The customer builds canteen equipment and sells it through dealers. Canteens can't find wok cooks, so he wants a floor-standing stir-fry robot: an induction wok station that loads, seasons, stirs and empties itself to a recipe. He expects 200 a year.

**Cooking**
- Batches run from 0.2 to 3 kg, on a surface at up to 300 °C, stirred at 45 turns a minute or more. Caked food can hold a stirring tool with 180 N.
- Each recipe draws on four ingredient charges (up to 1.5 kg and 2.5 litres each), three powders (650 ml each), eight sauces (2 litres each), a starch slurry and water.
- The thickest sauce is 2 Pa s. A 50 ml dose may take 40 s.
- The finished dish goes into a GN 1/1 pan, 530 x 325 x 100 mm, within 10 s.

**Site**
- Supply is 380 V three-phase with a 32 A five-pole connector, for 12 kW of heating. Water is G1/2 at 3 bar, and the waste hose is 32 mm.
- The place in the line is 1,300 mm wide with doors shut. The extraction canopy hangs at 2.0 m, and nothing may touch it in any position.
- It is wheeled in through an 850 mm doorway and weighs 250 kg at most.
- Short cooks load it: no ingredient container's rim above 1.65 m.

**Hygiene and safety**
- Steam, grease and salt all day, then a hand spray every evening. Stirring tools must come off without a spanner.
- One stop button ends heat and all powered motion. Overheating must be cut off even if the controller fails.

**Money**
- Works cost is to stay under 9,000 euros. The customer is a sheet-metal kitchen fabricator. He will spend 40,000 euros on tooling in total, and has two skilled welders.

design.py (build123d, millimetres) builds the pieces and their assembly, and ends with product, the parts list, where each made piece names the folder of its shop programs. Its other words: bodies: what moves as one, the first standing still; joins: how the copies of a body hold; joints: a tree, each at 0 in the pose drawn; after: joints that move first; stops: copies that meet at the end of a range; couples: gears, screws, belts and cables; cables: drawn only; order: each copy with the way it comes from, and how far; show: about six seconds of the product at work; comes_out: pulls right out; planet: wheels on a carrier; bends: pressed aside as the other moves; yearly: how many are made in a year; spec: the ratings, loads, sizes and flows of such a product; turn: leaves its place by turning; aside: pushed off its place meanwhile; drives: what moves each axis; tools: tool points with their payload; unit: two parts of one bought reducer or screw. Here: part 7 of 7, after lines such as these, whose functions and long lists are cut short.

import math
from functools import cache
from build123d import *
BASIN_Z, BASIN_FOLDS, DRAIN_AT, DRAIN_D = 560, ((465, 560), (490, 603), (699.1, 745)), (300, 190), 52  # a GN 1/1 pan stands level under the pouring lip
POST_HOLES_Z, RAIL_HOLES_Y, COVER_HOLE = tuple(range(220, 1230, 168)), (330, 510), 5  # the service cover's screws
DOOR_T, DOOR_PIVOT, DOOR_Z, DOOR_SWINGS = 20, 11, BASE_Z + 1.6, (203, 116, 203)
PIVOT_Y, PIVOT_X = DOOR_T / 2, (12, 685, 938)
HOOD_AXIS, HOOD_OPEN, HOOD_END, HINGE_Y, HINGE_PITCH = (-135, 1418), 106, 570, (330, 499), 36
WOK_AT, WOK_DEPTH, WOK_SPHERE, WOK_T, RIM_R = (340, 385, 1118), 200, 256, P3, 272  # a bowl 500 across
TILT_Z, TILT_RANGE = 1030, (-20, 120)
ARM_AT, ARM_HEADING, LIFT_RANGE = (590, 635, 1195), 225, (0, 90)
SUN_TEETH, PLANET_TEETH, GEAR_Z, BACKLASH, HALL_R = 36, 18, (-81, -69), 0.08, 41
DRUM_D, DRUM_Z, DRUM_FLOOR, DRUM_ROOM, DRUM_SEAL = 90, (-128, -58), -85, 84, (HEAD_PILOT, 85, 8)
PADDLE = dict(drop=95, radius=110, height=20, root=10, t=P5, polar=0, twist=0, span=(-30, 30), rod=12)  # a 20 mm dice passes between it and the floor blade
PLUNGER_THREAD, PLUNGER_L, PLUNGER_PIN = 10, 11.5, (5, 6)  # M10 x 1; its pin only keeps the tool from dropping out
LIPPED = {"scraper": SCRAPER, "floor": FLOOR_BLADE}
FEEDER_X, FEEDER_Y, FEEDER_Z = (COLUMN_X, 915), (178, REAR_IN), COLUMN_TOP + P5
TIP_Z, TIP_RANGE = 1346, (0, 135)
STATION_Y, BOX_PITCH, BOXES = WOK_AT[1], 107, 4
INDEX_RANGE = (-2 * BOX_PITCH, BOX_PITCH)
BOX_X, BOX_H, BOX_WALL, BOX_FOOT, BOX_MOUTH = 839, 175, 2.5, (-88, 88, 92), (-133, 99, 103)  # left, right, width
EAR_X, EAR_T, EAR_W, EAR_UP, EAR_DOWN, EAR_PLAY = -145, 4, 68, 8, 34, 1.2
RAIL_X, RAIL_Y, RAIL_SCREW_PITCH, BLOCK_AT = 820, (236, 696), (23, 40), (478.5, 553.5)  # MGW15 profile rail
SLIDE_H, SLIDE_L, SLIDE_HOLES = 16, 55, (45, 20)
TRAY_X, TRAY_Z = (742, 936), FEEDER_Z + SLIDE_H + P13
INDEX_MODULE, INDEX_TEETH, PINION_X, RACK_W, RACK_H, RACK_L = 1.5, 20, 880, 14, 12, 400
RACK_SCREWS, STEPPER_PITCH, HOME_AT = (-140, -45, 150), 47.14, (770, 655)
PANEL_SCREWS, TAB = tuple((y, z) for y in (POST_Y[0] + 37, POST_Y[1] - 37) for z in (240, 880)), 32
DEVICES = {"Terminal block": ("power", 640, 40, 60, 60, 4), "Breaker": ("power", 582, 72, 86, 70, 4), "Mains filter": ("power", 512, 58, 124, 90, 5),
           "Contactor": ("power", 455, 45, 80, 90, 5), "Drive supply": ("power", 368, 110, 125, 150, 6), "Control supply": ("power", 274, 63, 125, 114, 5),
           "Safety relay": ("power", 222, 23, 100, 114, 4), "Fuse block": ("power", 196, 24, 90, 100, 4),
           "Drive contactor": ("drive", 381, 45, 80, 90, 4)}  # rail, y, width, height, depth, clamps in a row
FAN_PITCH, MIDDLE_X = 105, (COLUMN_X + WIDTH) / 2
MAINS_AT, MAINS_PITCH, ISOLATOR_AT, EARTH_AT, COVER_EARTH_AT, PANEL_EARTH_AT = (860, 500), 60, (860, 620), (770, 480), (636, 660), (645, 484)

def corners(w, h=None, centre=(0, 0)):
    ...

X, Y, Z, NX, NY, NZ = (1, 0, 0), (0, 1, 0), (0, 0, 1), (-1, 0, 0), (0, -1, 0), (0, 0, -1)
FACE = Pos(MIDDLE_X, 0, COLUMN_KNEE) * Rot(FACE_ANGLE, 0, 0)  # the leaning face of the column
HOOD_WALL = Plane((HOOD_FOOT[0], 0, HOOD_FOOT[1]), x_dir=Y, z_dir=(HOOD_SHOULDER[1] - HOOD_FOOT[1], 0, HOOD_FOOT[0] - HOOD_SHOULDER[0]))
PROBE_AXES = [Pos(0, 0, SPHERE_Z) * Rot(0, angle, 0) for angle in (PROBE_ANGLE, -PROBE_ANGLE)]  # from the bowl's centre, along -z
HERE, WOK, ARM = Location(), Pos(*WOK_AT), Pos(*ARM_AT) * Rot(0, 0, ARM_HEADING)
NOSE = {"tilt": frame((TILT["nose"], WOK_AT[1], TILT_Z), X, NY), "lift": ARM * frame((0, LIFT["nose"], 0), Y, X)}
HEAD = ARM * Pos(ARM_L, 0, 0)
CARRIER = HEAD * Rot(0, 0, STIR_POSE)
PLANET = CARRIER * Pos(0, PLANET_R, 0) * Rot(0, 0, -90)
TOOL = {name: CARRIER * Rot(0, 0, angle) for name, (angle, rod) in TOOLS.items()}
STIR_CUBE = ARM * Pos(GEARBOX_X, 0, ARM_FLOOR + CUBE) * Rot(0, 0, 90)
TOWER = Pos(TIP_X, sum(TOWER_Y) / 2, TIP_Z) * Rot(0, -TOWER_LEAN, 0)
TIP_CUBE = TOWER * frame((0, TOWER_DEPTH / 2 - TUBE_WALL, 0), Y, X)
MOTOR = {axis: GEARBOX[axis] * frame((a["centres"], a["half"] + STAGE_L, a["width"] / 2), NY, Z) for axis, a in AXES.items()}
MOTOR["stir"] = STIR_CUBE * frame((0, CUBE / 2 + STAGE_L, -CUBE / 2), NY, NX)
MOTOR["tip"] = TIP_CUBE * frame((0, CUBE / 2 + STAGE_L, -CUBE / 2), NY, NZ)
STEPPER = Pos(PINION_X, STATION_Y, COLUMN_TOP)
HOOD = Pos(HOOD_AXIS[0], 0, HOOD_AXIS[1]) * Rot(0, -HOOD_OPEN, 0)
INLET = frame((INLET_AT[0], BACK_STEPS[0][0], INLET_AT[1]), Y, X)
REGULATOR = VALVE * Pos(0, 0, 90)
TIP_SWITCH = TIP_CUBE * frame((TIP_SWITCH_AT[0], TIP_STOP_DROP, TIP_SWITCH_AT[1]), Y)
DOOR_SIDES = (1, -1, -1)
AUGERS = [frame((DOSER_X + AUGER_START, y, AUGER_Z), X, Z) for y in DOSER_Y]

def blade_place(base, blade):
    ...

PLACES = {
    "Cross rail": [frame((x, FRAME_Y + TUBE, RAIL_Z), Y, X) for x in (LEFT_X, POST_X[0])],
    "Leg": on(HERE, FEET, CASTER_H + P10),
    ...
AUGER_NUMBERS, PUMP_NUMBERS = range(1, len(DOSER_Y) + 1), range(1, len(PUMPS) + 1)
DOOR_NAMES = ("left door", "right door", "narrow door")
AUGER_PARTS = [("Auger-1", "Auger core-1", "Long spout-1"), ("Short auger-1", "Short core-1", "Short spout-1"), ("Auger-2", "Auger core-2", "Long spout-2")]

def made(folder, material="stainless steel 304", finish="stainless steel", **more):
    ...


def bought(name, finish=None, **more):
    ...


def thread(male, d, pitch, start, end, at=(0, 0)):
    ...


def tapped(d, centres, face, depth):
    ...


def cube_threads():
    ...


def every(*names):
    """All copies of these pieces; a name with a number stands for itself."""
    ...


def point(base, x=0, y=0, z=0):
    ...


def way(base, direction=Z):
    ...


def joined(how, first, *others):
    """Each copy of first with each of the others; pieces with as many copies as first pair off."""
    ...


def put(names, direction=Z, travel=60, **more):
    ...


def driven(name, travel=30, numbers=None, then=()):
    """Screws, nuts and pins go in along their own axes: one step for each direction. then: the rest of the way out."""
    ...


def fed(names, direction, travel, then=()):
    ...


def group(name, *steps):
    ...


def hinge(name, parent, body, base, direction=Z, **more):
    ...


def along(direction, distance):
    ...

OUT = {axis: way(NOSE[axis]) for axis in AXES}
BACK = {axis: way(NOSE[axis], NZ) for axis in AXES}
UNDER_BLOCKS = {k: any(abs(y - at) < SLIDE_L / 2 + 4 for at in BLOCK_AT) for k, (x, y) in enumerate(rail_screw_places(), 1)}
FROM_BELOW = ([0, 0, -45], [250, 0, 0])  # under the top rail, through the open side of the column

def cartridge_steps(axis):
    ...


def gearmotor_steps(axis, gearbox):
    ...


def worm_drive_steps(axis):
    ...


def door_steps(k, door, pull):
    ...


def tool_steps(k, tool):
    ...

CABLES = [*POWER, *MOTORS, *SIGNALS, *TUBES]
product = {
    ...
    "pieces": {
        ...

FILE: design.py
        "Block dowel": bought("ISO2338 8x20", "stainless steel"),
        "Block set screw": bought("ISO4026 M8x30", "stainless steel"),
        "Arm key": bought("parallel key DIN 6885 8x7x32", "steel", material="steel C45"),
        "Stir gearbox": bought("right-angle planetary gearbox 60, 40:1, taper-roller output for 1500 N radial", "aluminium", grams=1150, threads=cube_threads()),
        "Stir gearbox output": bought("right-angle planetary gearbox 60, 40:1, taper-roller output for 1500 N radial", "steel", grams=200, threads=[thread(False, 5, 0.8, 27, 14)]),
        "Stir gearbox input": bought("right-angle planetary gearbox 60, 40:1, taper-roller output for 1500 N radial", "steel", grams=150),
        "Stir motor": bought("brushless motor 48 V 200 W 5.5 A with encoder", "black paint", grams=850),
        "Stir rotor": bought("brushless motor 48 V 200 W 5.5 A with encoder", "steel", grams=250),
        "Stir motor screw": bought("ISO4762 M5x16", "stainless steel"),
        "Stir gearbox washer": bought("ISO7089 M5", "stainless steel"),
        "Stir gearbox screw": bought("ISO7380 M5x16", "stainless steel"),
        "Small pulley": bought("timing pulley Poly Chain GT 8M, 22 teeth, bore 14", "blackened steel", grams=390, material="steel C45"),
        "Pulley washer": bought("large washer 5.3x20x1.5", "stainless steel", material="stainless steel 304"),
        "Pulley screw": bought("ISO7380 M5x12", "stainless steel"),
        "Large pulley": bought("timing pulley Poly Chain GT 8M, 30 teeth, bore 20", "blackened steel", grams=720, material="steel C45", threads=[{"male": False, "d": 5, "pitch": 0.8, "from": [-37, 0, 13], "to": [-10, 0, 13]}]),
        "Pulley set screw": bought("ISO4026 M5x16", "stainless steel"),
        "Park magnet": bought("MAGNET 6x3"),
        "Belt": bought("timing belt Poly Chain GT Carbon 8M-416-21", "black rubber", grams=42, material="TPU"),
        "Head housing": made("head_housing"),
        "Head screw": bought("ISO4762 M5x14", "stainless steel"),
        "Spindle bearing outer": bought("stainless ball bearing 6004-2RS 20x42x12", "stainless steel", grams=44),
        "Spindle bearing inner": bought("stainless ball bearing 6004-2RS 20x42x12", "stainless steel", grams=25),
        "Spindle spacer": made("spindle_spacer", "aluminium 6061-T6", "aluminium"),
        "Bearing cap": made("bearing_cap"),
        "Cap screw": bought("ISO7380 M4x10", "stainless steel"),
        "Hall sensor": bought("Hall sensor 24 V", "black plastic", grams=4),
        "Hall screw": bought("ISO7380 M3x8", "stainless steel"),
        "Sun gear": made("sun_gear", "stainless steel 420", "stainless steel"),
        "Spindle": made("spindle"),
        "Spindle circlip": bought("stainless circlip DIN 471 20x1.2", "stainless steel", material="stainless spring steel 301", flexible=True),
        "Drum key": bought("parallel key DIN 6885 5x5x32", "stainless steel", material="stainless steel 316"),
        "Pulley key": bought("parallel key DIN 6885 6x6x20", "steel", material="steel C45"),
        "Drum": made("drum", "aluminium 6061-T6", "#202124 anodised aluminium"),
        "Drum seal": bought("lip seal 70x85x8 FKM", "black rubber", material="rubber FKM"),
        "Drum washer": bought("sealing washer 6.4x25x3 with bonded FKM face", "stainless steel", material="stainless steel 304"),
        "Drum screw": bought("ISO4017 M6x16", "stainless steel"),
        "Planet bearing outer": bought("stainless ball bearing 6001-2RS 12x28x8", "stainless steel", grams=14),
        "Planet bearing inner": bought("stainless ball bearing 6001-2RS 12x28x8", "stainless steel", grams=8),
        "Planet spacer": made("planet_spacer", "aluminium 6061-T6", "aluminium"),
        "Planet seal": bought("lip seal 16x24x7 FKM", "black rubber", material="rubber FKM"),
        "Retainer washer": bought("large washer 4.3x12x1", "stainless steel", material="stainless steel 304"),
        "Retainer screw": bought("ISO7380 M4x8", "stainless steel"),
        "Planet pinion": made("planet_pinion", "stainless steel 420", "stainless steel"),
        "Tool holder": made("tool_holder"),
        "Holder pin": bought("ISO4017 M4x20", "stainless steel"),
        "Paddle stem": made("paddle_stem"),
        "Paddle blade": made("paddle_blade"),
        "Paddle pin": bought("knurled thumb screw DIN 464 M5x20, with locking patch", "stainless steel", material="stainless steel 303", threads=[thread(True, 5, 0.8, 0, -20)]),
        "Scraper stem": made("scraper_stem", "stainless steel 304", "#2a2a2c paint"),
        "Scraper blade": made("scraper_blade", "stainless steel 304", "#2a2a2c paint"),
        "Scraper lip": made("scraper_lip", "stainless spring steel 301", flexible=True),  # both lips are full-hard strip, left bare; their tips are honed round
        "Scraper keeper": made("scraper_keeper", "stainless steel 304", "#2a2a2c paint"),
        "Floor stem": made("floor_stem"),
        "Floor blade": made("floor_blade"),
        "Floor lip": made("floor_lip", "stainless spring steel 301", flexible=True),
        "Floor keeper": made("floor_keeper"),
        "Lip screw": bought("ISO7380 M4x8", "stainless steel"),  # with high-temperature thread lock
        "Rim wiper": made("rim_wiper"),
        "Tool pin": bought("index plunger M10x1 with 5 mm pin, all stainless", "stainless steel", grams=40, material="stainless steel 303", threads=[thread(True, PLUNGER_THREAD, 1, 0, -PLUNGER_L)]),
        "Feeder plate": made("feeder_plate"),
        "Feeder screw": bought("ISO7380 M4x16", "stainless steel"),
        "Tower": made("tower"),
        "Tower cap": made("tower_cap"),
        "Tip gearbox": bought("right-angle planetary gearbox 60, 200:1", "aluminium", grams=1150, threads=cube_threads()),
        "Tip gearbox output": bought("right-angle planetary gearbox 60, 200:1", "steel", grams=200, threads=[thread(False, 5, 0.8, 27, 14)]),
        "Tip gearbox input": bought("right-angle planetary gearbox 60, 200:1", "steel", grams=150),
        "Tip motor": bought("brushless motor 48 V 100 W 3 A with brake and encoder", "black paint", grams=950),
        "Tip rotor": bought("brushless motor 48 V 100 W 3 A with brake and encoder", "steel", grams=250),
        "Tip motor screw": bought("ISO4762 M5x16", "stainless steel"),
        "Tip gearbox screw": bought("ISO7380 M5x10", "stainless steel"),
        "Gripper hub": made("gripper_hub"),
        "Gripper seal": bought("V-ring seal VA-25 FKM", "black rubber", material="rubber FKM"),
        "Tip cam": made("tip_cam"),
        "Tip stop": made("tip_stop"),
        "Tip switch": bought("inductive proximity switch M8 x 30, 24 V", "chrome", grams=15, threads=[thread(True, 8, 1, 0, 30)]),

        "Tip switch nut": bought("ISO4035 M8x1"),
        "Tip grommet": bought("grommet 10 x 5", "black rubber", material="rubber EPDM"),
        "Finger": made("finger"),
        "Gripper bar": made("gripper_bar"),
        "Gripper washer": bought("large washer 5.3x20x1.5", "stainless steel", material="stainless steel 304"),
        "Gripper screw": bought("ISO4762 M5x12", "stainless steel"),
        "Hub plug": bought("blanking plug 25 mm", "light grey rubber", material="silicone"),
        "Guide rail": bought("linear guide MGW15 stainless, rail 460 with two blocks", "stainless steel", grams=1300),
        "Guide block": bought("linear guide MGW15 stainless, rail 460 with two blocks", "stainless steel", grams=140, threads=tapped(4, corners(*SLIDE_HOLES), SLIDE_H, -5.5)),
        "Rail screw": bought("ISO4762 M4x10", "stainless steel"),
        "Index stop": bought("spacer sleeve 7x4.3x8", "black plastic", material="PA6"),
        "Index stop screw": bought("ISO4762 M4x12", "stainless steel"),
        "Index motor": bought("closed-loop stepper NEMA 23, 48 V 4 A, 2 N m", "black paint", grams=950, threads=tapped(4, corners(STEPPER_PITCH), 0, -10)),
        "Index rotor": bought("closed-loop stepper NEMA 23, 48 V 4 A, 2 N m", "steel", grams=300),
        "Index motor screw": bought("ISO7380 M4x12", "stainless steel"),
        "Pinion guard": made("pinion_guard", "acetal (POM)", "black plastic"),
        "Guard screw": bought("ISO7380 M4x30", "stainless steel"),
        "Index pinion": made("index_pinion"),
        "Pinion set screw": bought("ISO4026 M5x6", "stainless steel"),
        "Home switch": bought("inductive proximity switch M8 x 40, 24 V", "chrome", grams=18, threads=[thread(True, 8, 1, 0, 40)]),
        "Home switch nut": bought("ISO4035 M8x1"),
        "Carriage": made("carriage", "acetal (POM)", "black plastic"),
        "Tray": made("tray"),
        "Tray screw": bought("ISO10642 M4x20", "stainless steel"),
        "Rack": made("rack", "acetal (POM)", "black plastic"),
        "Rack screw": bought("ISO10642 M4x14", "stainless steel"),
        "Nest": made("nest", "acetal (POM)", "#c8cacc plastic"),
        "Nest screw": bought("ISO7380 M3x10", "stainless steel"),
        "Box": made("box", "copolyester", "clear"),
        "Mounting plate": made("mounting_plate", "aluminium 5052-H32", "aluminium"),
        "Plate screw": bought("ISO4762 M5x10", "stainless steel"),
        "Inverter": bought("induction inverter 380 V 12 kW, potted, with blower, RS-485, enable input, coil sensor input and over-temperature cut-out", "aluminium", grams=7500),
        "Inverter nut": bought("CLINCH M6", "stainless steel"),
        "Inverter screw": bought("ISO7380 M6x10", "stainless steel"),
        "Power rail": bought("DIN rail TS35 x 480", "zinc steel", grams=160),
        "Drive rail": bought("DIN rail TS35 x 304", "zinc steel", grams=100),
        "DIN rail nut": bought("CLINCH M4", "stainless steel"),
        "DIN rail screw": bought("ISO7380 M4x6", "stainless steel"),
        "Terminal block": bought("DIN terminal block 4 x 6 mm2", "#8a8f94 plastic", grams=70),
        "Breaker": bought("leakage circuit breaker 4-pole 400 V 25 A 30 mA", "#e6e6e2 plastic", grams=450),
        "Mains filter": bought("mains filter three-phase 400 V 25 A", "aluminium", grams=900),
        "Contactor": bought("contactor 3-pole 400 V 25 A with mirror contact, coil 24 V", "#3c4044 plastic", grams=400),
        "Drive supply": bought("power supply 230 V to 48 V 20 A", "aluminium", grams=2000),
        "Control supply": bought("power supply 230 V to 24 V 10 A", "aluminium", grams=1000),
        "Safety relay": bought("two-channel safety relay 24 V with four 6 A contacts, manual reset and contactor feedback", "yellow plastic", grams=200),
        "Fuse block": bought("four-channel electronic fuse 24 V, set to 3, 1, 5 and 4 A", "#8a8f94 plastic", grams=120),
        "Drive contactor": bought("contactor 2-pole 48 V DC 25 A with mirror contact, coil 24 V", "#3c4044 plastic", grams=400),
        "Earth bar": bought("earth terminal bar, 12 screw clamps for 10 mm2", "brass", grams=70, material="brass C360"),
        "Earth bar nut": bought("CLINCH M4", "stainless steel"),
        "Earth bar screw": bought("ISO7380 M4x20", "stainless steel"),
        "Limiter": bought("panel safety temperature limiter 48 x 48, IP65 front, 24 V for type K, thermal cut-out at 315 C with manual reset", "#26282c plastic", grams=170, material="PC-ABS V0"),
        "End clamp": bought("DIN rail end clamp", "#8a8f94 plastic", grams=12, material="PA6"),
        "Motor driver": bought("servo and stepper driver 48 V 10 A, 30 A peak, with brake output, safe torque off and RS-485", "#26282c plastic", grams=380),
        "Controller board": made("controller_board", "FR4", "green plastic"),
        "Controller standoff": bought("STANDOFF M3x12", "stainless steel"),
        "Controller screw": bought("ISO7380 M3x6", "stainless steel"),
        "Fan": bought("fan 120 x 38 24 V 8 W", "black plastic", grams=260, threads=tapped(4, corners(FAN_PITCH), 0, 14)),
        "Grille": bought("louvred filter grille for 120 mm fan, IP54", "dark grey plastic", grams=70, material="ABS V0"),
        "Fan screw": bought("ISO7380 M4x16", "stainless steel"),
        "Grille screw": bought("ISO7380 M4x10", "stainless steel"),
        "Back vent nut": bought("CLINCH M4", "stainless steel"),
        "Floor vent nut": bought("CLINCH M4", "stainless steel"),
        "Stop button": bought("emergency stop button 22 mm, twist release", "red plastic", grams=40, threads=[thread(True, 22, 1, 0, -14)]),
        "Stop contacts": bought("switch block 2 NC 24 V 6 A", "black plastic", grams=35, threads=[thread(False, 22, 1, 0, -16)]),
        "Reset button": bought("lit push button 22 mm", "blue plastic", grams=25, threads=[thread(True, 22, 1, 0, -14)]),
        "Reset contacts": bought("switch block 1 NO with lamp 24 V", "black plastic", grams=35, threads=[thread(False, 22, 1, 0, -16)]),
        "Isolator knob": bought("isolator knob 22 mm", "red plastic", grams=45, threads=[thread(True, 22, 1, 0, -14)]),
        "Isolator": bought("isolator switch 4-pole 400 V 32 A", "#8a8f94 plastic", grams=180, threads=[thread(False, 22, 1, 0, -16)]),
        "Mains inlet": bought("mains inlet plug IEC 60309, 5-pole 400 V 32 A", "red plastic", grams=220, material="PA6", threads=tapped(4, corners(MAINS_PITCH), 0, 10)),
        "Mains inlet screw": bought("ISO7380 M4x10", "stainless steel"),
        "Earth stud": bought("STUD M6x16", "stainless steel"),
        "Earth washer": bought("toothed lock washer DIN 6798 A 6.4", "stainless steel", material="stainless steel 304"),
        "Earth nut": bought("ISO4032 M6"),
        "Wall grommet": bought("grommet 30 x 1.5", "black rubber", material="rubber EPDM"),
        "Housing grommet": bought("grommet 30 x 1.2", "black rubber", material="rubber EPDM"),
        "Plate grommet": bought("grommet 30 x 3", "black rubber", material="rubber EPDM"),
    },
    "bodies": {
        "frame": every("Front rail"),
        "left door": every("Door-1", "Door pull-1", "Pull screw-1", "Pull screw-2", "Upper pivot-1", "Upper washer-1"),
        "right door": every("Door-2", "Door pull-2", "Pull screw-3", "Pull screw-4", "Upper pivot-2", "Upper washer-2"),
        "narrow door": every("Narrow door", "Narrow pull", "Pull screw-5", "Pull screw-6", "Upper pivot-3", "Upper washer-3"),
        "hood": every("Hood wrap", "Hood cheek", "Rear hood cheek", "Hood pull", "Hinge flap", "Hinge bar-2", "Flap screw",
                      "Hood magnet", "Hood switch stud-3", "Hood switch stud-4", "Hood switch nut-3", "Hood switch nut-4"),
        "wok": every("Wok", "Rim seal", "Rim ring", "Rim spacer", "Rim screw", "Band", "Cone", "Baffle", "Divider", "Throat", "Cradle", "Wok hub", "Lead seal", "Hub bolt", "Hub earth washer", "Hub earth screw",
                     "Induction coil", "Coil post", "Coil screw", "Insulation", "Temperature probe", "Coil blower", "Blower nut", "Blower screw", "Tilt bearing inner", "Tilt shaft",
                     "Tilt circlip", "Tilt key", "Tilt worm wheel", "Tilt cam", "Tilt end clip", "Tilt flange", "Encoder ring", "Encoder set screw"),
        "tilt rotor": every("Tilt worm", "Tilt rotor"),
        "arm": every("Lift bearing inner", "Lift shaft", "Lift circlip", "Lift key", "Lift worm wheel", "Lift cam", "Lift end clip", "Arm cover", "Arm plate",
                     "Arm gasket", "Slot seal", "Arm lead seal", "Arm cover screw", "Pivot block", "Block washer", "Block screw", "Block dowel", "Block set screw", "Arm key",
                     "Stir gearbox", "Stir motor", "Stir motor screw", "Stir gearbox washer", "Stir gearbox screw", "Belt", "Head housing", "Head screw", "Spindle bearing outer", "Spindle spacer", "Bearing cap",
                     "Cap screw", "Hall sensor", "Hall screw", "Sun gear"),
        "lift rotor": every("Lift worm", "Lift rotor"),
        "stir pulley": every("Stir gearbox output", "Small pulley", "Pulley washer", "Pulley screw"),
        "stir rotor": every("Stir gearbox input", "Stir rotor"),
        "carrier": every("Large pulley", "Pulley set screw", "Park magnet", "Spindle bearing inner", "Spindle", "Spindle circlip", "Drum key", "Pulley key", "Drum",
                         "Drum seal", "Drum washer", "Drum screw", "Planet bearing outer", "Planet spacer", "Planet seal", "Retainer washer", "Retainer screw",
                         "Scraper stem", "Scraper blade", "Scraper lip", "Scraper keeper", "Floor stem", "Floor blade", "Floor lip", "Floor keeper", "Lip screw", "Rim wiper", "Tool pin"),
        "planet": every("Planet bearing inner", "Planet pinion", "Tool holder", "Holder pin", "Paddle stem", "Paddle blade", "Paddle pin"),
        "tipper": every("Tip gearbox output", "Gripper hub", "Gripper seal", "Tip cam", "Finger", "Gripper bar", "Gripper washer", "Gripper screw", "Hub plug"),
        "tip rotor": every("Tip gearbox input", "Tip rotor"),
        "tray": every("Guide block", "Carriage", "Tray", "Tray screw", "Rack", "Rack screw", "Nest", "Nest screw", "Box-1", "Box-3", "Box-4"),
        "index pinion": every("Index rotor", "Index pinion", "Pinion set screw"),
        "box": every("Box-2"),
        **{f"auger {k}": [*(f"{name}-{k}" for name in ("Auger motor shaft", "Auger hub", "Auger set screw")), *AUGER_PARTS[k - 1][:2]] for k in AUGER_NUMBERS},
        **{f"pump {k}": [f"Pump rotor-{k}"] for k in PUMP_NUMBERS},
    },
    "joins": [
        # Frame and body: TIG welds, stitched on the sheets, and unbroken round the basin, the duct and the column, where they keep water in or out.
        # On every weldment the outside seams are ground flush and the free cut edges are brushed round by hand, 0.2 to 0.5, before it is polished or passivated.
        *joined("weld", "Cross rail", "Front rail", "Rear rail"),
        *joined("weld", "Cover rail", "Front rail", "Rear rail", "Floor"),
        *joined("weld", "Rail cap", "Rear rail"),
        *[[f"Leg-{k}", rail, "weld"] for k, rail in enumerate(("Front rail-1", "Rear rail-1") * 2, 1)],
        *joined("weld", "Caster plate", "Leg"),
        *joined("weld", "Floor", "Front rail", "Rear rail", "Column post", "Front post", "Left post", "Column wall", "Back", "Inner front"),
        *joined("weld", "Top rail", "Column post-3", "Column post-4", "Middle deck rail"),
        *joined("weld", "Rear deck rail", "Column post-2", "Column post-4"),
        *[[f"Panel tab-{k + 1}", f"Column post-{k // 2 + 1}", "weld"] for k in range(len(PANEL_SCREWS))],
        *joined("weld", "Bearing plate", "Column post-1", "Column post-2", "Lift bracket"),
        *joined("weld", "Column wall", "Column post-1", "Column post-2", "Middle deck rail", "Back", "Basin", "Splash wall", "Column front", "Stile", "Column back", "Post cheek", "Post front", "Post back"),
        *joined("weld", "Left side", "Front post", "Left post", "Back", "Apron", "Wall cap"),
        *joined("weld", "Wall liner", "Back", "Basin", "Wall cap"),
        *joined("weld", "Apron", "Basin", "Stile"),
        *joined("weld", "Splash wall", "Back", "Basin"),
        *joined("weld", "Wall cap", "Tap socket", "Gun holder"),
        *joined("weld", "Side cheek", "Column front", "Column post-3"),
        *joined("weld", "Column back", "Column front", "Column post-2", "Column post-4", "Rear rail"),
        *joined("weld", "Column front", "Top rail"),
        *joined("weld", "Post cheek", "Post front", "Post back"),
        *joined("weld", "Housing shell", "Housing front", "Housing back", "Housing shelf", "Housing wall", "Housing partition", "Left side", "Wall liner"),
        *joined("weld", "Niche", "Niche side", "Housing front"),
        *joined("weld", "Housing shelf", "Housing front", "Stand lug", "Housing partition"),
        *joined("weld", "Hood wrap", "Hood cheek", "Rear hood cheek"),
        ["Hinge bar-1", "Housing shell-1", "weld"], ["Hinge bar-2", "Hood wrap-1", "weld"],
        *joined("weld", "Drain", "Basin"),
        *joined("weld", "Column wall", "Duct cover", "Duct front", "Duct back"),
        *joined("weld", "Duct cover", "Duct front", "Duct back"),
        *joined("weld", "Bearing plate", "Column wall", "Duct front", "Duct back"),
        *joined("weld", "Duct drain", "Hose plate"),
        ["Catch plate-1", "Basin-1", "weld"], ["Catch plate-2", "Column wall-1", "weld"],
        # Rivet nuts are drawn up with a setting tool
        *joined("press", "Front rail", "Rail nut"),
        *[[nut, tube, "press"] for nut, tube in zip(every("Post nut"), [tube for tube, rows in (("Column post-3", POST_HOLES_Z), ("Column post-4", POST_HOLES_Z),
                                                                                                ("Cover rail-1", RAIL_HOLES_Y), ("Top rail-1", RAIL_HOLES_Y)) for row in rows])],
        *[[f"Deck nut-{k}", rail, "press"] for k, rail in enumerate(every("Middle deck rail", "Rear deck rail") * 2, 1)],
        *joined("press", "Housing shell", "Hatch nut"),
        *joined("press", "Column wall", "Wall nut", "Pump plate nut", "Hose plate nut"),
        *joined("press", "Duct cover", "Duct stud"),
        *joined("press", "Pump plate", "Pump nut"),
        *joined("press", "Column back", "Back vent nut"),
        *joined("press", "Floor", "Floor vent nut"),
        *joined("press", "Baffle", "Blower nut"),
        *joined("press", "Housing shelf", "Doser stud"),
        *joined("press", "Lift shaft", "Slot seal"),
        *joined("press", "Housing partition", "Hood switch stud-1", "Hood switch stud-2"),
        *joined("press", "Rear hood cheek", "Hood switch stud-3", "Hood switch stud-4"),
        *joined("press", "Housing wall", "Dosing standoff"),
        *joined("press", "Mounting plate", "Controller standoff", "Inverter nut", "DIN rail nut", "Earth bar nut"),
        ["Earth stud-1", "Column back-1", "press"], ["Earth stud-2", "Side cover-1", "press"], ["Earth stud-3", "Mounting plate-1", "press"],
        *joined("snap", "Flush pull", "Left side"),
        *joined("snap", "Hood pull", "Hood wrap"),
        *joined("glue", "Side cover tape", "Side cover"),
        *joined("glue", "Hatch tape", "Hatch"),
        *joined("glue", "Screen glass", "Column front"),  # a self-adhesive foam gasket, which is not drawn
        # Screws hold these three; the glue is food-grade silicone that keeps spray out of the column, and a bead of it also runs round the tilt cartridge
        *joined("glue", "Nozzle block", "Column wall"),
        *joined("glue", "Lift cartridge", "Post cheek"),
        *joined("glue", "Feeder plate", "Column front"),
        # Doors
        *[[f"Upper pivot-{k}", pull, "press"] for k, pull in enumerate(every("Door pull", "Narrow pull"), 1)],
        *joined("press", "Hinge plate", "Lower pivot"),
        # Dosing
        *[join for k, (spiral, core, spout) in enumerate(AUGER_PARTS, 1) for join in ([core, f"Auger hub-{k}", "weld"], [spiral, core, "weld"], [f"Spout cap-{k}", spout, "snap"])],
        *joined("clamp", "Cap clamp", "Spout cap"),
        *joined("rests", "Hopper", "Doser"),
        *joined("rests", "Hopper lid", "Hopper"),
        *joined("rests", "Starch bottle", "Niche"),
        *joined("weld", "Nozzle block", "Nozzle", "Water nozzle"),
        *joined("rests", "Drip cup", "Floor"),
        *joined("rests", "Sauce canister", "Floor"),
        *joined("rests", "Strainer", "Basin"),
        *joined("rests", "Spray gun", "Gun holder"),
        *joined("magnet", "Spatula", "Pot magnet"),
        # Wok unit and its drive
        *joined("weld", "Band", "Cone", "Rim ring", "Cradle", "Wok hub"),
        *joined("weld", "Cradle", "Wok hub"),
        *joined("weld", "Baffle", "Cone", "Divider", "Throat"),
        *joined("glue", "Lead seal", "Wok hub"),
        *joined("glue", "Insulation", "Induction coil"),  # heat-proof silicone
        *joined("weld", "Tilt flange", "Tilt shaft"),
        # The bearings of tilt and lift are push fits, held between shoulders, spacer, circlip and adapter
        *[join for name in ("Tilt", "Lift") for join in joined("press", f"{name} cartridge", f"{name} seal", f"{name} bearing outer") + joined("press", f"{name} shaft", f"{name} bearing inner")],
        *joined("press", "Lift adapter", "Lift gearbox pin"),
        *joined("press", "Pivot block", "Block dowel"),
        *joined("glue", "Arm lead seal", "Lift shaft"),
        # Stirring head
        *joined("press", "Head housing", "Sun gear"),
        *joined("press", "Spindle", "Spindle bearing inner"),
        *joined("press", "Drum", "Planet bearing outer", "Planet seal", "Drum seal"),
        *joined("press", "Planet pinion", "Planet bearing inner"),
        *joined("glue", "Park magnet", "Large pulley"),
        *joined("weld", "Paddle stem", "Paddle blade"),
        *joined("weld", "Floor stem", "Floor blade"),
        *joined("weld", "Scraper stem", "Scraper blade"),
        # Feeder
        *joined("weld", "Tower", "Feeder plate", "Tower cap", "Tip stop"),
        *joined("weld", "Tip cam", "Gripper hub"),
        *joined("weld", "Finger", "Gripper hub", "Gripper bar"),
        *joined("press", "Gripper hub", "Hub plug", "Gripper seal"),
        *[[f"Box-{k}", "Tray-1", "rests"] for k in (1, 3, 4)],
        # Electrics
        *[[f"{name}-1", f"{rail.capitalize()} rail-1", "snap"] for name, (rail, *sizes) in DEVICES.items()],
        *joined("snap", "Limiter", "Side cheek"),
        *joined("snap", "Motor driver", "Drive rail"),
        *joined("clamp", "End clamp", "Power rail"),
    ],
    "joints": [
        hinge("lift", "frame", "arm", ARM, NY, range=list(LIFT_RANGE)),
        hinge("lift rotor", "frame", "lift rotor", MOTOR["lift"]),
        hinge("tilt", "frame", "wok", NOSE["tilt"], range=list(TILT_RANGE), after={"lift": LIFT_RANGE[1]}),
        hinge("tilt rotor", "frame", "tilt rotor", MOTOR["tilt"]),
        hinge("stir", "arm", "carrier", HEAD),
        hinge("tool spin", "carrier", "planet", PLANET * Pos(0, 0, DRUM_FLOOR)),
        hinge("stir pulley", "arm", "stir pulley", STIR_CUBE),
        hinge("stir rotor", "arm", "stir rotor", MOTOR["stir"]),
        {"name": "index", "type": "slide", "on": "frame", "moves": "tray", "at": [RAIL_X, STATION_Y, FEEDER_Z], "axis": Y, "range": list(INDEX_RANGE)},
        hinge("index pinion", "frame", "index pinion", STEPPER),
        hinge("tip", "frame", "tipper", TIP_CUBE, NZ, range=list(TIP_RANGE)),
        hinge("tip rotor", "frame", "tip rotor", MOTOR["tip"]),
        {"name": "box", "type": "slide", "on": "tipper", "moves": "box", "at": [BOX_X + EAR_X, STATION_Y, TRAY_Z + BOX_H], "axis": Y, "range": list(INDEX_RANGE),
         "comes_out": True, "after": {"tip": 115}},
        *[hinge(f"auger {k}", "frame", f"auger {k}", AUGERS[k - 1]) for k in AUGER_NUMBERS],
        *[hinge(f"pump {k}", "frame", f"pump {k}", PLACES["Pump"][k - 1]) for k in PUMP_NUMBERS],
        hinge("hood", "frame", "hood", HOOD * Pos(0, HINGE_Y[0], 0), NY, range=[-HOOD_OPEN, 0], holds_by=["Hinge leaf-1", "Hinge flap-1"]),
        *[hinge(name, "frame", name, Pos(x, PIVOT_Y, DOOR_Z), (0, 0, -side), range=[0, swing], holds_by="hand") for name, x, side, swing in zip(DOOR_NAMES, PIVOT_X, DOOR_SIDES, DOOR_SWINGS)],
    ],
    "stops": [
        {"joint": "hood", "at": 0, "between": ["Hinge flap-1", "Hinge leaf-1"]},
        {"joint": "hood", "at": -HOOD_OPEN, "between": ["Rear hood cheek-1", "Housing shelf-1"]},
        *[{"joint": joint, "at": at, "between": [door, stop]}
          for joint, door, catch, swing, beside in zip(DOOR_NAMES, every("Door", "Narrow door"), every("Door catch"), DOOR_SWINGS, every("Left side", "Narrow door", "Side cheek"))
          for at, stop in ((0, catch), (swing, beside))],
        {"joint": "lift", "at": 0, "between": ["Lift cam-1", "Down stop-1"]},
        {"joint": "tip", "at": 0, "between": ["Tip cam-1", "Tip stop-1"]},
        *[{"joint": "index", "at": at, "between": [f"Guide block-{k}", f"Index stop-{k}"]} for k, at in enumerate(INDEX_RANGE, 1)],
    ],
    "couples": [
        {"follows": "tilt rotor", "drive": "tilt", "ratio": 300, "between": ["Tilt worm-1", "Tilt worm wheel-1"], "unit": True},
        {"follows": "lift rotor", "drive": "lift", "ratio": 300, "between": ["Lift worm-1", "Lift worm wheel-1"], "unit": True},
        {"follows": "tip rotor", "drive": "tip", "ratio": 200, "between": ["Tip gearbox input-1", "Tip gearbox output-1"], "unit": True},
        {"follows": "stir pulley", "drive": "stir", "between": ["Small pulley-1", "Large pulley-1"], "belt": "Belt-1"},
        {"follows": "stir rotor", "drive": "stir pulley", "ratio": 40, "between": ["Stir gearbox input-1", "Stir gearbox output-1"], "unit": True},
        {"follows": "tool spin", "drive": "stir", "ratio": SUN_TEETH / PLANET_TEETH, "between": ["Planet pinion-1", "Sun gear-1"]},
        {"follows": "index pinion", "drive": "index", "ratio": -360 / (math.pi * INDEX_MODULE * INDEX_TEETH), "between": ["Index pinion-1", "Rack-1"]},
    ],
    "bends": [["Scraper lip-1", "Wok-1"], ["Floor lip-1", "Wok-1"]],
    "drives": [
        {"joint": "tilt", "by": ["Tilt motor-1", "Tilt rotor-1"], "rated": 100, "peak": 200, "speed": 30, "brake": True},
        {"joint": "lift", "by": ["Lift motor-1", "Lift rotor-1"], "rated": 40, "peak": 80, "speed": 45, "brake": True},
        {"joint": "stir", "by": ["Stir motor-1", "Stir rotor-1"], "rated": 31, "peak": 60, "speed": 325},
        {"joint": "index", "by": ["Index motor-1", "Index rotor-1"], "rated": 90, "peak": 130, "speed": 150},
        {"joint": "tip", "by": ["Tip motor-1", "Tip rotor-1"], "rated": 25, "peak": 50, "speed": 60, "brake": True},
        *[{"joint": f"auger {k}", "by": [f"Auger motor-{k}", f"Auger motor shaft-{k}"], "rated": 1, "peak": 1.3, "speed": 600} for k in AUGER_NUMBERS],
        *[{"joint": f"pump {k}", "by": [f"Pump-{k}", f"Pump rotor-{k}"], "rated": 0.2, "peak": 0.3, "speed": 1800} for k in PUMP_NUMBERS],
    ],
    "tools": [{"on": "Wok-1", "at": point(WOK, z=-WOK_DEPTH / 2), "payload_kg": 3}, {"on": "Box-2", "at": [BOX_X, STATION_Y, TRAY_Z + BOX_H / 2], "payload_kg": 1.5}],
    # Rails:
    #   380 V three-phase, 20 A: inlet plug, terminal block, isolator, 25 A breaker, filter, contactor, inverter (5 x 4 mm2); the inverter feeds the coil by two litz leads through the tilt shaft.
    #   48 V, 20 A: drive supply from the filter, then the drive contactor (4 mm2). Drivers 1 to 5 (30 A peak) feed tilt, lift, index, tip and stir, each by one cable with power, brake and encoder cores;
    #   stir's runs through the lift shaft.
    #   24 V, 10 A: control supply from the filter, then the four channels of the fuse block:
    #     3 A: the controller board. It feeds the screen, the tilt encoder, four limit switches, the home switches of tray and tipper, the Hall sensor, the probe's input and the limiter.
    #     RS-485 runs to the screen, the drivers and inverter, the pumps and the dosing board.
    #     1 A: the safety relay and, by two of its contacts, the drivers' safe-torque-off inputs and both contactors' coils; the heater's goes by way of the limiter.
    #     5 A: by the relay's third contact, the nine pumps (0.5 A each, chained).
    #     4 A: by its fourth, the controller's safe rail, which feeds the water valve (0.25 A), the dosing board with the three auger steppers (1 A a phase, 0.5 A each from the rail)
    #     and, by switched outputs, two fans and the coil blower (1.1 A together), whose tacho the controller reads.
    #   Earth: from the inlet plug to the earth bar, and from there, each under a clamp of its own, to the studs of body, side cover and mounting plate, to filter, supplies and inverter and,
    #   through the tilt shaft, to the wok's hub.
    # The stop button and the reset button go to the safety relay, on two channels: a stop drops heater, drives, pumps, augers, water and fans, and the brakes fall in.
    # Both contactors' mirror contacts lie in its reset loop, so a welded contactor is found.
    # The controller regulates by its probe in the heated ring. The limiter reads a thermocouple of its own there, by a lead through the tilt shaft. At 315 C it drops the heater's contactor
    # and the inverter's enable line, whatever the controller does, until it is reset from outside; the drives keep their power, so the wok can be stirred and emptied.
    # The winding's sensor and thermal switch go to the inverter, which stops at 155 C; the controller also takes the heat off when the blower's tacho stops.
    # The hood switch's two contacts lie in the enable and sleep lines of the augers' drivers: with the hood open, no auger turns, whatever the processor does.
    # On both boards a lead fits only headers of its own pin-out, and each RS-485 plug has a TVS array behind it.
    "cables": CABLES,
    # Every screw in the drives, the arm and the stirring head goes in with medium thread locker, and so do the tools' plungers; pipe threads take PTFE tape; nylon shims at the pivots set the doors' gaps.
    # Pivot block, stir gearbox and head housing are bedded on the arm's plate in flange sealant.
    "order": [
        # The welded body
        put("Front rail"), *driven("Rail nut", 15), put(["Cross rail", "Cover rail"]), put("Rear rail"), put("Rail cap", X, 10),
        put("Leg", NZ), put("Caster plate", NZ), group("floor", put("Floor"), *driven("Floor vent nut", 5)), put("@floor"), put(["Column post", "Front post", "Left post"]),
        put("Top rail"), *driven("Post nut", 15), put("Rear deck rail"), put("Panel tab", X), put("Bearing plate", NX), put("Lift bracket", X, 100),
        group("column wall", put("Column wall"), *driven("Wall nut", 5), *driven("Pump plate nut", 5), *driven("Hose plate nut", 5)), put("@column wall", NX), put("Middle deck rail"), *driven("Deck nut", 15),
        group("duct", put("Duct cover"), put("Duct stud", NX, 20), put("Duct front", NY), put("Duct back", Y)), put("@duct", X, 80),
        put("Inner front", NY, 140), put("Back", Y, 240), put("Wall liner", Z, 290), group("basin", put("Basin"), put("Drain", NZ, 10)), put("@basin", Z, 340), put("Catch plate", NY),
        put("Splash wall", Z, 400), put("Apron", NY), put("Wall cap"), put("Left side", NX),
        put("Tap socket", NY, 40), put("Gun holder", NY),
        put("Column front", NY, 720), put("Stile", NY), put("Side cheek", X),
        group("column back", put("Column back"), put("Earth stud-1", Y, 20), *driven("Back vent nut", 5)), put("@column back", Y),
        group("post", put("Post cheek"), put("Post front", way(ARM, X)), put("Post back", way(ARM, NX))), put("@post", NX),
        group("housing", put("Housing shell"), *driven("Hatch nut", 5), put("Hinge bar-1", NZ, 10),
              group("shelf", put("Housing shelf"), put("Doser stud", NX, 25)), put("@shelf", X, 200), put("Stand lug"), put("Doser stand"), *driven("Stand screw", 10),
              group("partition", put("Housing partition"), put(["Hood switch stud-1", "Hood switch stud-2"], NY, 25)), put("@partition", Y, 20),
              group("housing wall", put("Housing wall"), put("Dosing standoff", X, 15)), put("@housing wall", X),
              group("housing front", put("Niche"), put("Niche side-1", NX), put("Niche side-2", X), put("Housing front", NY)), put("@housing front", NY, 160), put("Housing back", Y)),
        put("@housing"),
        put(["Caster", "Caster wheel"], NZ), *driven("Caster bolt", 15),
        # Water and sauces
        put("Strainer"), put("Drain grommet", Y, 10), put("Inlet nipple", Y, 30), group("valve", put("Water valve"), put("Inlet gasket", Y, 20), put("Flow regulator", NY, 15)), put("@valve", NY, 20),
        put("Tap", NY, 20), put("Flush pull", NX, 25),
        group("hose plate", put("Hose plate"), put("Duct drain", NX, 10), put(["Wall grommet-1", "Wall grommet-2"], NX, 10)),
        put("Hose gasket", NX, 10), put("@hose plate", NX, 20), *driven("Hose plate screw", 55, then=([0, -500, 0],)),
        put("Wall grommet-3", NX, 10), put("Housing grommet-1", Z, 10), put("Housing grommet-2", NY, 10),
        group("pumps", put("Pump plate"), *driven("Pump nut", 5), put(["Pump", "Pump rotor"], NX, 45), *driven("Pump screw", 50)), put("@pumps", NX, 45), *driven("Pump plate screw", 55, then=([0, -500, 0],)),
        group("nozzles", put("Nozzle block"), put(["Nozzle", "Water nozzle"], NX, 20), *driven("Hose fitting", 20)), put("@nozzles", NX, 20), *driven("Nozzle block screw", 30), *driven("Pot magnet", 10),
        put("Duct gasket", X, 20), put("Duct lid", X, 20), *driven("Duct nut", 20),
        # Tilt drive and wok
        cartridge_steps("tilt"), put("@tilt cartridge", X, 320), *driven("Cartridge bolt"), put("Tilt adapter", X), *driven("Tilt adapter screw", 20),
        group("tilt shaft", put("Tilt shaft"), put("Tilt flange", NX, 25)), put("@tilt shaft", NX, 280),
        group("shell", put("Band"), put("Cone", NZ),
              group("baffle", put("Baffle"), put("Throat", NZ), put("Divider", NZ), *driven("Blower nut", 5)), put("@baffle", Z, 350),
              put("Cradle", NX), put("Wok hub", X), put("Rim ring"), put("Hub earth washer", NX, 10), *driven("Hub earth screw", 15),
              put("Coil blower", Z, 350), *driven("Blower screw", 35), put("Coil post", Z, 350),
              group("coil", put("Induction coil"), *[put(f"Temperature probe-{k}", way(axis, NZ), 35) for k, axis in enumerate(PROBE_AXES, 1)]), put("@coil", Z, 260), *driven("Coil screw", 135),
              put("Lead seal", in_place="poured")),
        put("@shell", path=[[-8, 0, 0], [0, -600, 0]]), *driven("Hub bolt", 70), put("Insulation", Z, 230), put("Rim seal"), put("Rim spacer"), put("Wok", Z, 220), *driven("Rim screw", 12),
        # Powder dosers
        put(["Auger motor", "Auger motor shaft"], NX, 90), *driven("Auger motor screw", 10),
        *[step for k, (spiral, core, spout) in enumerate(AUGER_PARTS, 1) for step in (
            group(f"auger {k}", put(f"Auger hub-{k}"), put(core, X, 12), put(spiral, X, 180)), put(f"@auger {k}", X, 25), *driven("Auger set screw", 8, [k]),
            group(f"doser {k}", put(f"Doser-{k}"), put(spout, X, 25), *driven("Spout set screw", 16, [k])), put(f"@doser {k}", X, 210))],
        *driven("Doser nut", 7.5, then=([0, 0, 40],)), put("Spout cap", X, 15), put("Cap clamp", X, 40), put("Hopper"), put("Hopper lid", Z, 20),
        put("Dosing board", NX, 20), *driven("Dosing board screw", 10), put("Hood switch", Y, 25), *driven("Hood switch nut", 10, (1, 2)),
        # Arm
        cartridge_steps("lift"), fed("@lift cartridge", OUT["lift"], 130, FROM_BELOW),
        group("lift adapter", put("Lift adapter"), *driven("Lift gearbox pin", 10)), fed("@lift adapter", OUT["lift"], 60, FROM_BELOW), *driven("Lift adapter screw", 60, then=FROM_BELOW),
        group("arm", put("Arm plate"), group("block", put("Pivot block"), put("Block dowel", NZ, 15)), put("@block"), put("Block washer", NZ, 10), *driven("Block screw", 30), put("Arm gasket", Z, 90),
              group("lift shaft", put("Lift shaft"), put("Slot seal", BACK["lift"], 60), put("Arm key")), put("@lift shaft", OUT["lift"], 50), *driven("Block set screw", 45),
              put("Head housing"), *driven("Head screw", 20), put("Sun gear", NZ, 20),
              group("spindle", put("Spindle"), put(["Spindle bearing outer-1", "Spindle bearing inner-1"], Z, 90), put("Spindle spacer", Z, 90),
                    put(["Spindle bearing outer-2", "Spindle bearing inner-2"]), put("Spindle circlip")),
              put("@spindle", Z, 130), put("Bearing cap"), *driven("Cap screw", 12), put("Hall sensor"), *driven("Hall screw", 10), put(["Drum key", "Pulley key"], way(CARRIER, X), 10),
              # The pinion stands on its head while its bearings are pressed on by their inner rings; a sleeve over the teeth then presses the outer rings into the drum
              group("planet", put("Planet pinion"), put(["Planet bearing outer-2", "Planet bearing inner-2"], NZ, 65), put("Planet spacer", NZ, 55),
                    put(["Planet bearing outer-1", "Planet bearing inner-1"], NZ, 45)),
              group("drum", put("Drum"), put("Planet seal", NZ, 10), put("@planet", Z, 90), put("Retainer washer", Z, 30), *driven("Retainer screw", 35), put("Drum seal", Z, 12)),
              put("@drum", NZ, 75), put("Drum washer", NZ, 10), *driven("Drum screw", 18),
              gearmotor_steps("stir", ["Stir gearbox", "Stir gearbox output", "Stir gearbox input"]), put("@stir gearmotor"), put("Stir gearbox washer", NZ, 10), *driven("Stir gearbox screw", 20),
              put("Small pulley"), put("Pulley washer"), *driven("Pulley screw", 15),
              group("pulley", put("Large pulley"), put("Park magnet", NZ, 5)), put("@pulley"), *driven("Pulley set screw"), put("Belt", in_place="wound"),  # slipped over both pulleys, then tensioned by sliding the gearbox
              put("Arm lead seal", in_place="poured"), put("Arm cover", Z, 120), *driven("Arm cover screw", 20),
              put("Tool holder", NZ, 35), *driven("Holder pin", 22),
              group("paddle", put("Paddle stem"), put("Paddle blade", way(blade_place(PLANET, PADDLE), X), 20)), put("@paddle", NZ, 30), *driven("Paddle pin", 22),
              *[step for k, tool in enumerate(LIPPED) for step in tool_steps(k, tool)],
              put("Rim wiper", NZ, 30), *driven("Tool pin", 20)),
        {**put("@arm", BACK["lift"], 250), "turn": {"at": point(ARM), "axis": BACK["lift"], "angle": LIFT_RANGE[1]}},
        *worm_drive_steps("lift"), fed("Plate grommet-2", OUT["lift"], 25, FROM_BELOW),
        # Feeder
        group("feeder", put("Feeder plate"), put("Tower"), put("Tower cap", way(TOWER)), put("Tip stop", Y, 20), put("Tip grommet", Z, 10),
              put("Tip switch", way(TIP_SWITCH, NZ), 40), put("Tip switch nut", way(TIP_SWITCH), 36),
              gearmotor_steps("tip", ["Tip gearbox", "Tip gearbox output", "Tip gearbox input"]), put("@tip gearmotor", path=[[0, -28, 0], along(way(TOWER), -170)]), *driven("Tip gearbox screw", 12)),
        put("@feeder", way(TOWER), 130), *driven("Feeder screw", 20),
        put(["Guide rail", "Guide block"]), *driven("Rail screw", 15, [k for k, hidden in UNDER_BLOCKS.items() if not hidden]),
        {**driven("Rail screw", 15, [k for k, hidden in UNDER_BLOCKS.items() if hidden])[0], "aside": {block: [0, INDEX_RANGE[0], 0] for block in every("Guide block")}},
        put("Index stop"), *driven("Index stop screw", 15),
        put(["Index motor", "Index rotor"], NZ, 80), *driven("Index motor screw", 15), put("Index pinion"), *driven("Pinion set screw", 10),
        put("Pinion guard"), *driven("Guard screw", 35), put("Home switch"), put("Home switch nut"),
        put("Carriage"), group("tray", put("Tray"), put("Rack", NZ), *driven("Rack screw", 20)), put("@tray", Z, 30), *driven("Tray screw", 25), put("Nest", Z, 30), *driven("Nest screw", 12),
        put("Box-2", Z, 200), group("gripper", put("Gripper hub"), put("Tip cam", NY, 20), put("Gripper seal", NY, 10), put("Finger-1", Y), put("Finger-2", Y), put("Gripper bar")),
        put("@gripper", Y, 60), put("Gripper washer", Y, 125), *driven("Gripper screw", 130), put("Hub plug", Y, 15), put(["Box-1", "Box-3", "Box-4"], Z, 200),
        # Electrics, and the tilt gearmotor, which stands in front of them
        put("Fan", NY, 45), *driven("Grille", 15), *driven("Fan screw", 20), *driven("Grille screw", 15),
        put("Mains inlet", Y, 35), *driven("Mains inlet screw", 60, then=([150, 0, 0],)), put("Earth washer-1", NY, 45), put("Earth nut-1", NY, 45),
        put(["Stop button", "Reset button"], X, 20), put(["Stop contacts", "Reset contacts"], path=[[-45, 0, 0], [0, 110, 0], [100, 0, 0]]), put("Limiter", X, 100),
        group("panel", put("Mounting plate"), put(["Controller standoff", "Inverter nut", "DIN rail nut", "Earth bar nut", "Earth stud-3"], NX, 20), put("Earth washer-3", X, 20), put("Earth nut-3", X, 20),
              put("Plate grommet-1", X, 10), put(["Power rail", "Drive rail"], X), *driven("DIN rail screw", 10), put("Earth bar", X), *driven("Earth bar screw", 22),
              put("Inverter", X), *driven("Inverter screw", 12), put([*DEVICES, "Motor driver"], X, 30), put("End clamp", X, 160), put("Controller board", X, 20), *driven("Controller screw", 10)),
        put("@panel", X, 250), *driven("Plate screw", 12), put("Isolator knob", Y, 20), put("Isolator", NY, 45),
        *worm_drive_steps("tilt"), put(["Tilt encoder", "Encoder ring"], X, 30), *driven("Encoder screw", 10), *driven("Encoder set screw", 10),
        put(["Screen glass", "Touch computer", "Readout"], way(FACE), 50),
        # Covers, doors and loose things
        group("side cover", put("Side cover"), put("Earth stud-2", X, 20), put("Earth washer-2", NX, 20), put("Earth nut-2", NX, 20), put("Side cover tape", NX, 10)),
        put("Side cover washer", X, 10), put("@side cover", path=[[0, 0, -12], [60, 0, 0]]), *driven("Side cover screw", 14),
        group("hatch", put("Hatch"), put("Hatch tape", X, 10)), put("Hatch washer", NX, 10), put("@hatch", NX), *driven("Hatch screw", 12),
        put(["Hinge leaf", "Hinge flap"]), *driven("Leaf screw", 12),
        group("hood", put("Hood wrap"), put("Hinge bar-2", way(HOOD, NZ), 10), put("Hood cheek", NY), put("Rear hood cheek", Y), put("Hood pull", way(HOOD * Location(HOOD_WALL)), 25),
              put(["Hood switch stud-3", "Hood switch stud-4"], Y, 25), put("Hood magnet", NY, 25), *driven("Hood switch nut", 10, (3, 4))),
        put("@hood", way(HOOD, NZ), 20), *driven("Flap screw", 12),
        put([f"Sauce canister-{k}" for k in range(5, 9)], NY, 450), put([f"Sauce canister-{k}" for k in range(1, 5)], NY, 280), put("Drip cup", NY, 180), put("Door catch", NY), *driven("Catch screw", 35),
        *door_steps(3, "Narrow door-1", "Narrow pull-1"), *door_steps(2, "Door-2", "Door pull-2"), *door_steps(1, "Door-1", "Door pull-1"), *driven("Hinge plate screw", 18),
        put("Starch bottle", NY, 130), put("Spray gun", Z, 70), put("Spatula", NX, 20),
    ],
    "show": [
        {"move": {"hood": -HOOD_OPEN, "tip": 135, "pump 1": 720, "pump 5": 720}, "seconds": 1.2},
        {"move": {"tip": 0, "stir": 360, "auger 2": 720}, "seconds": 1.2},
        {"move": {"index": -BOX_PITCH, "box": -BOX_PITCH, "stir": 720, "auger 1": 720}, "seconds": 1.2},
        {"move": {"lift": 90, "index": 0, "box": 0}, "seconds": 1.2},
        {"move": {"tilt": 110}, "seconds": 1.4},
        {"move": {"tilt": 0}, "seconds": 1},
        {"move": {"lift": 0, "hood": 0}, "seconds": 1},
    ],
    "spec": {"grams": 195000, "volts": 380, "watts": 12000, "mates": [["Inlet nipple-1", "G1/2"]],
             "loads": [{"on": "Scraper blade-1", "newtons": 180, "way": way(TOOL["scraper"], Y)}, {"on": "Floor blade-1", "newtons": 120, "way": way(TOOL["floor"], Y)},
                       {"on": "Paddle blade-1", "newtons": 120, "way": way(PLANET, Y)}],
             "flows": [{"of": "water", "bar": 3, "in": point(INLET, z=26), "out": point(REGULATOR, z=38), "bore": 4},
                       {"of": "water", "bar": 0, "in": [*DRAIN_AT, BASIN_Z - 2], "out": [*DRAIN_AT, BASIN_Z - 68], "bore": 4}]},
}
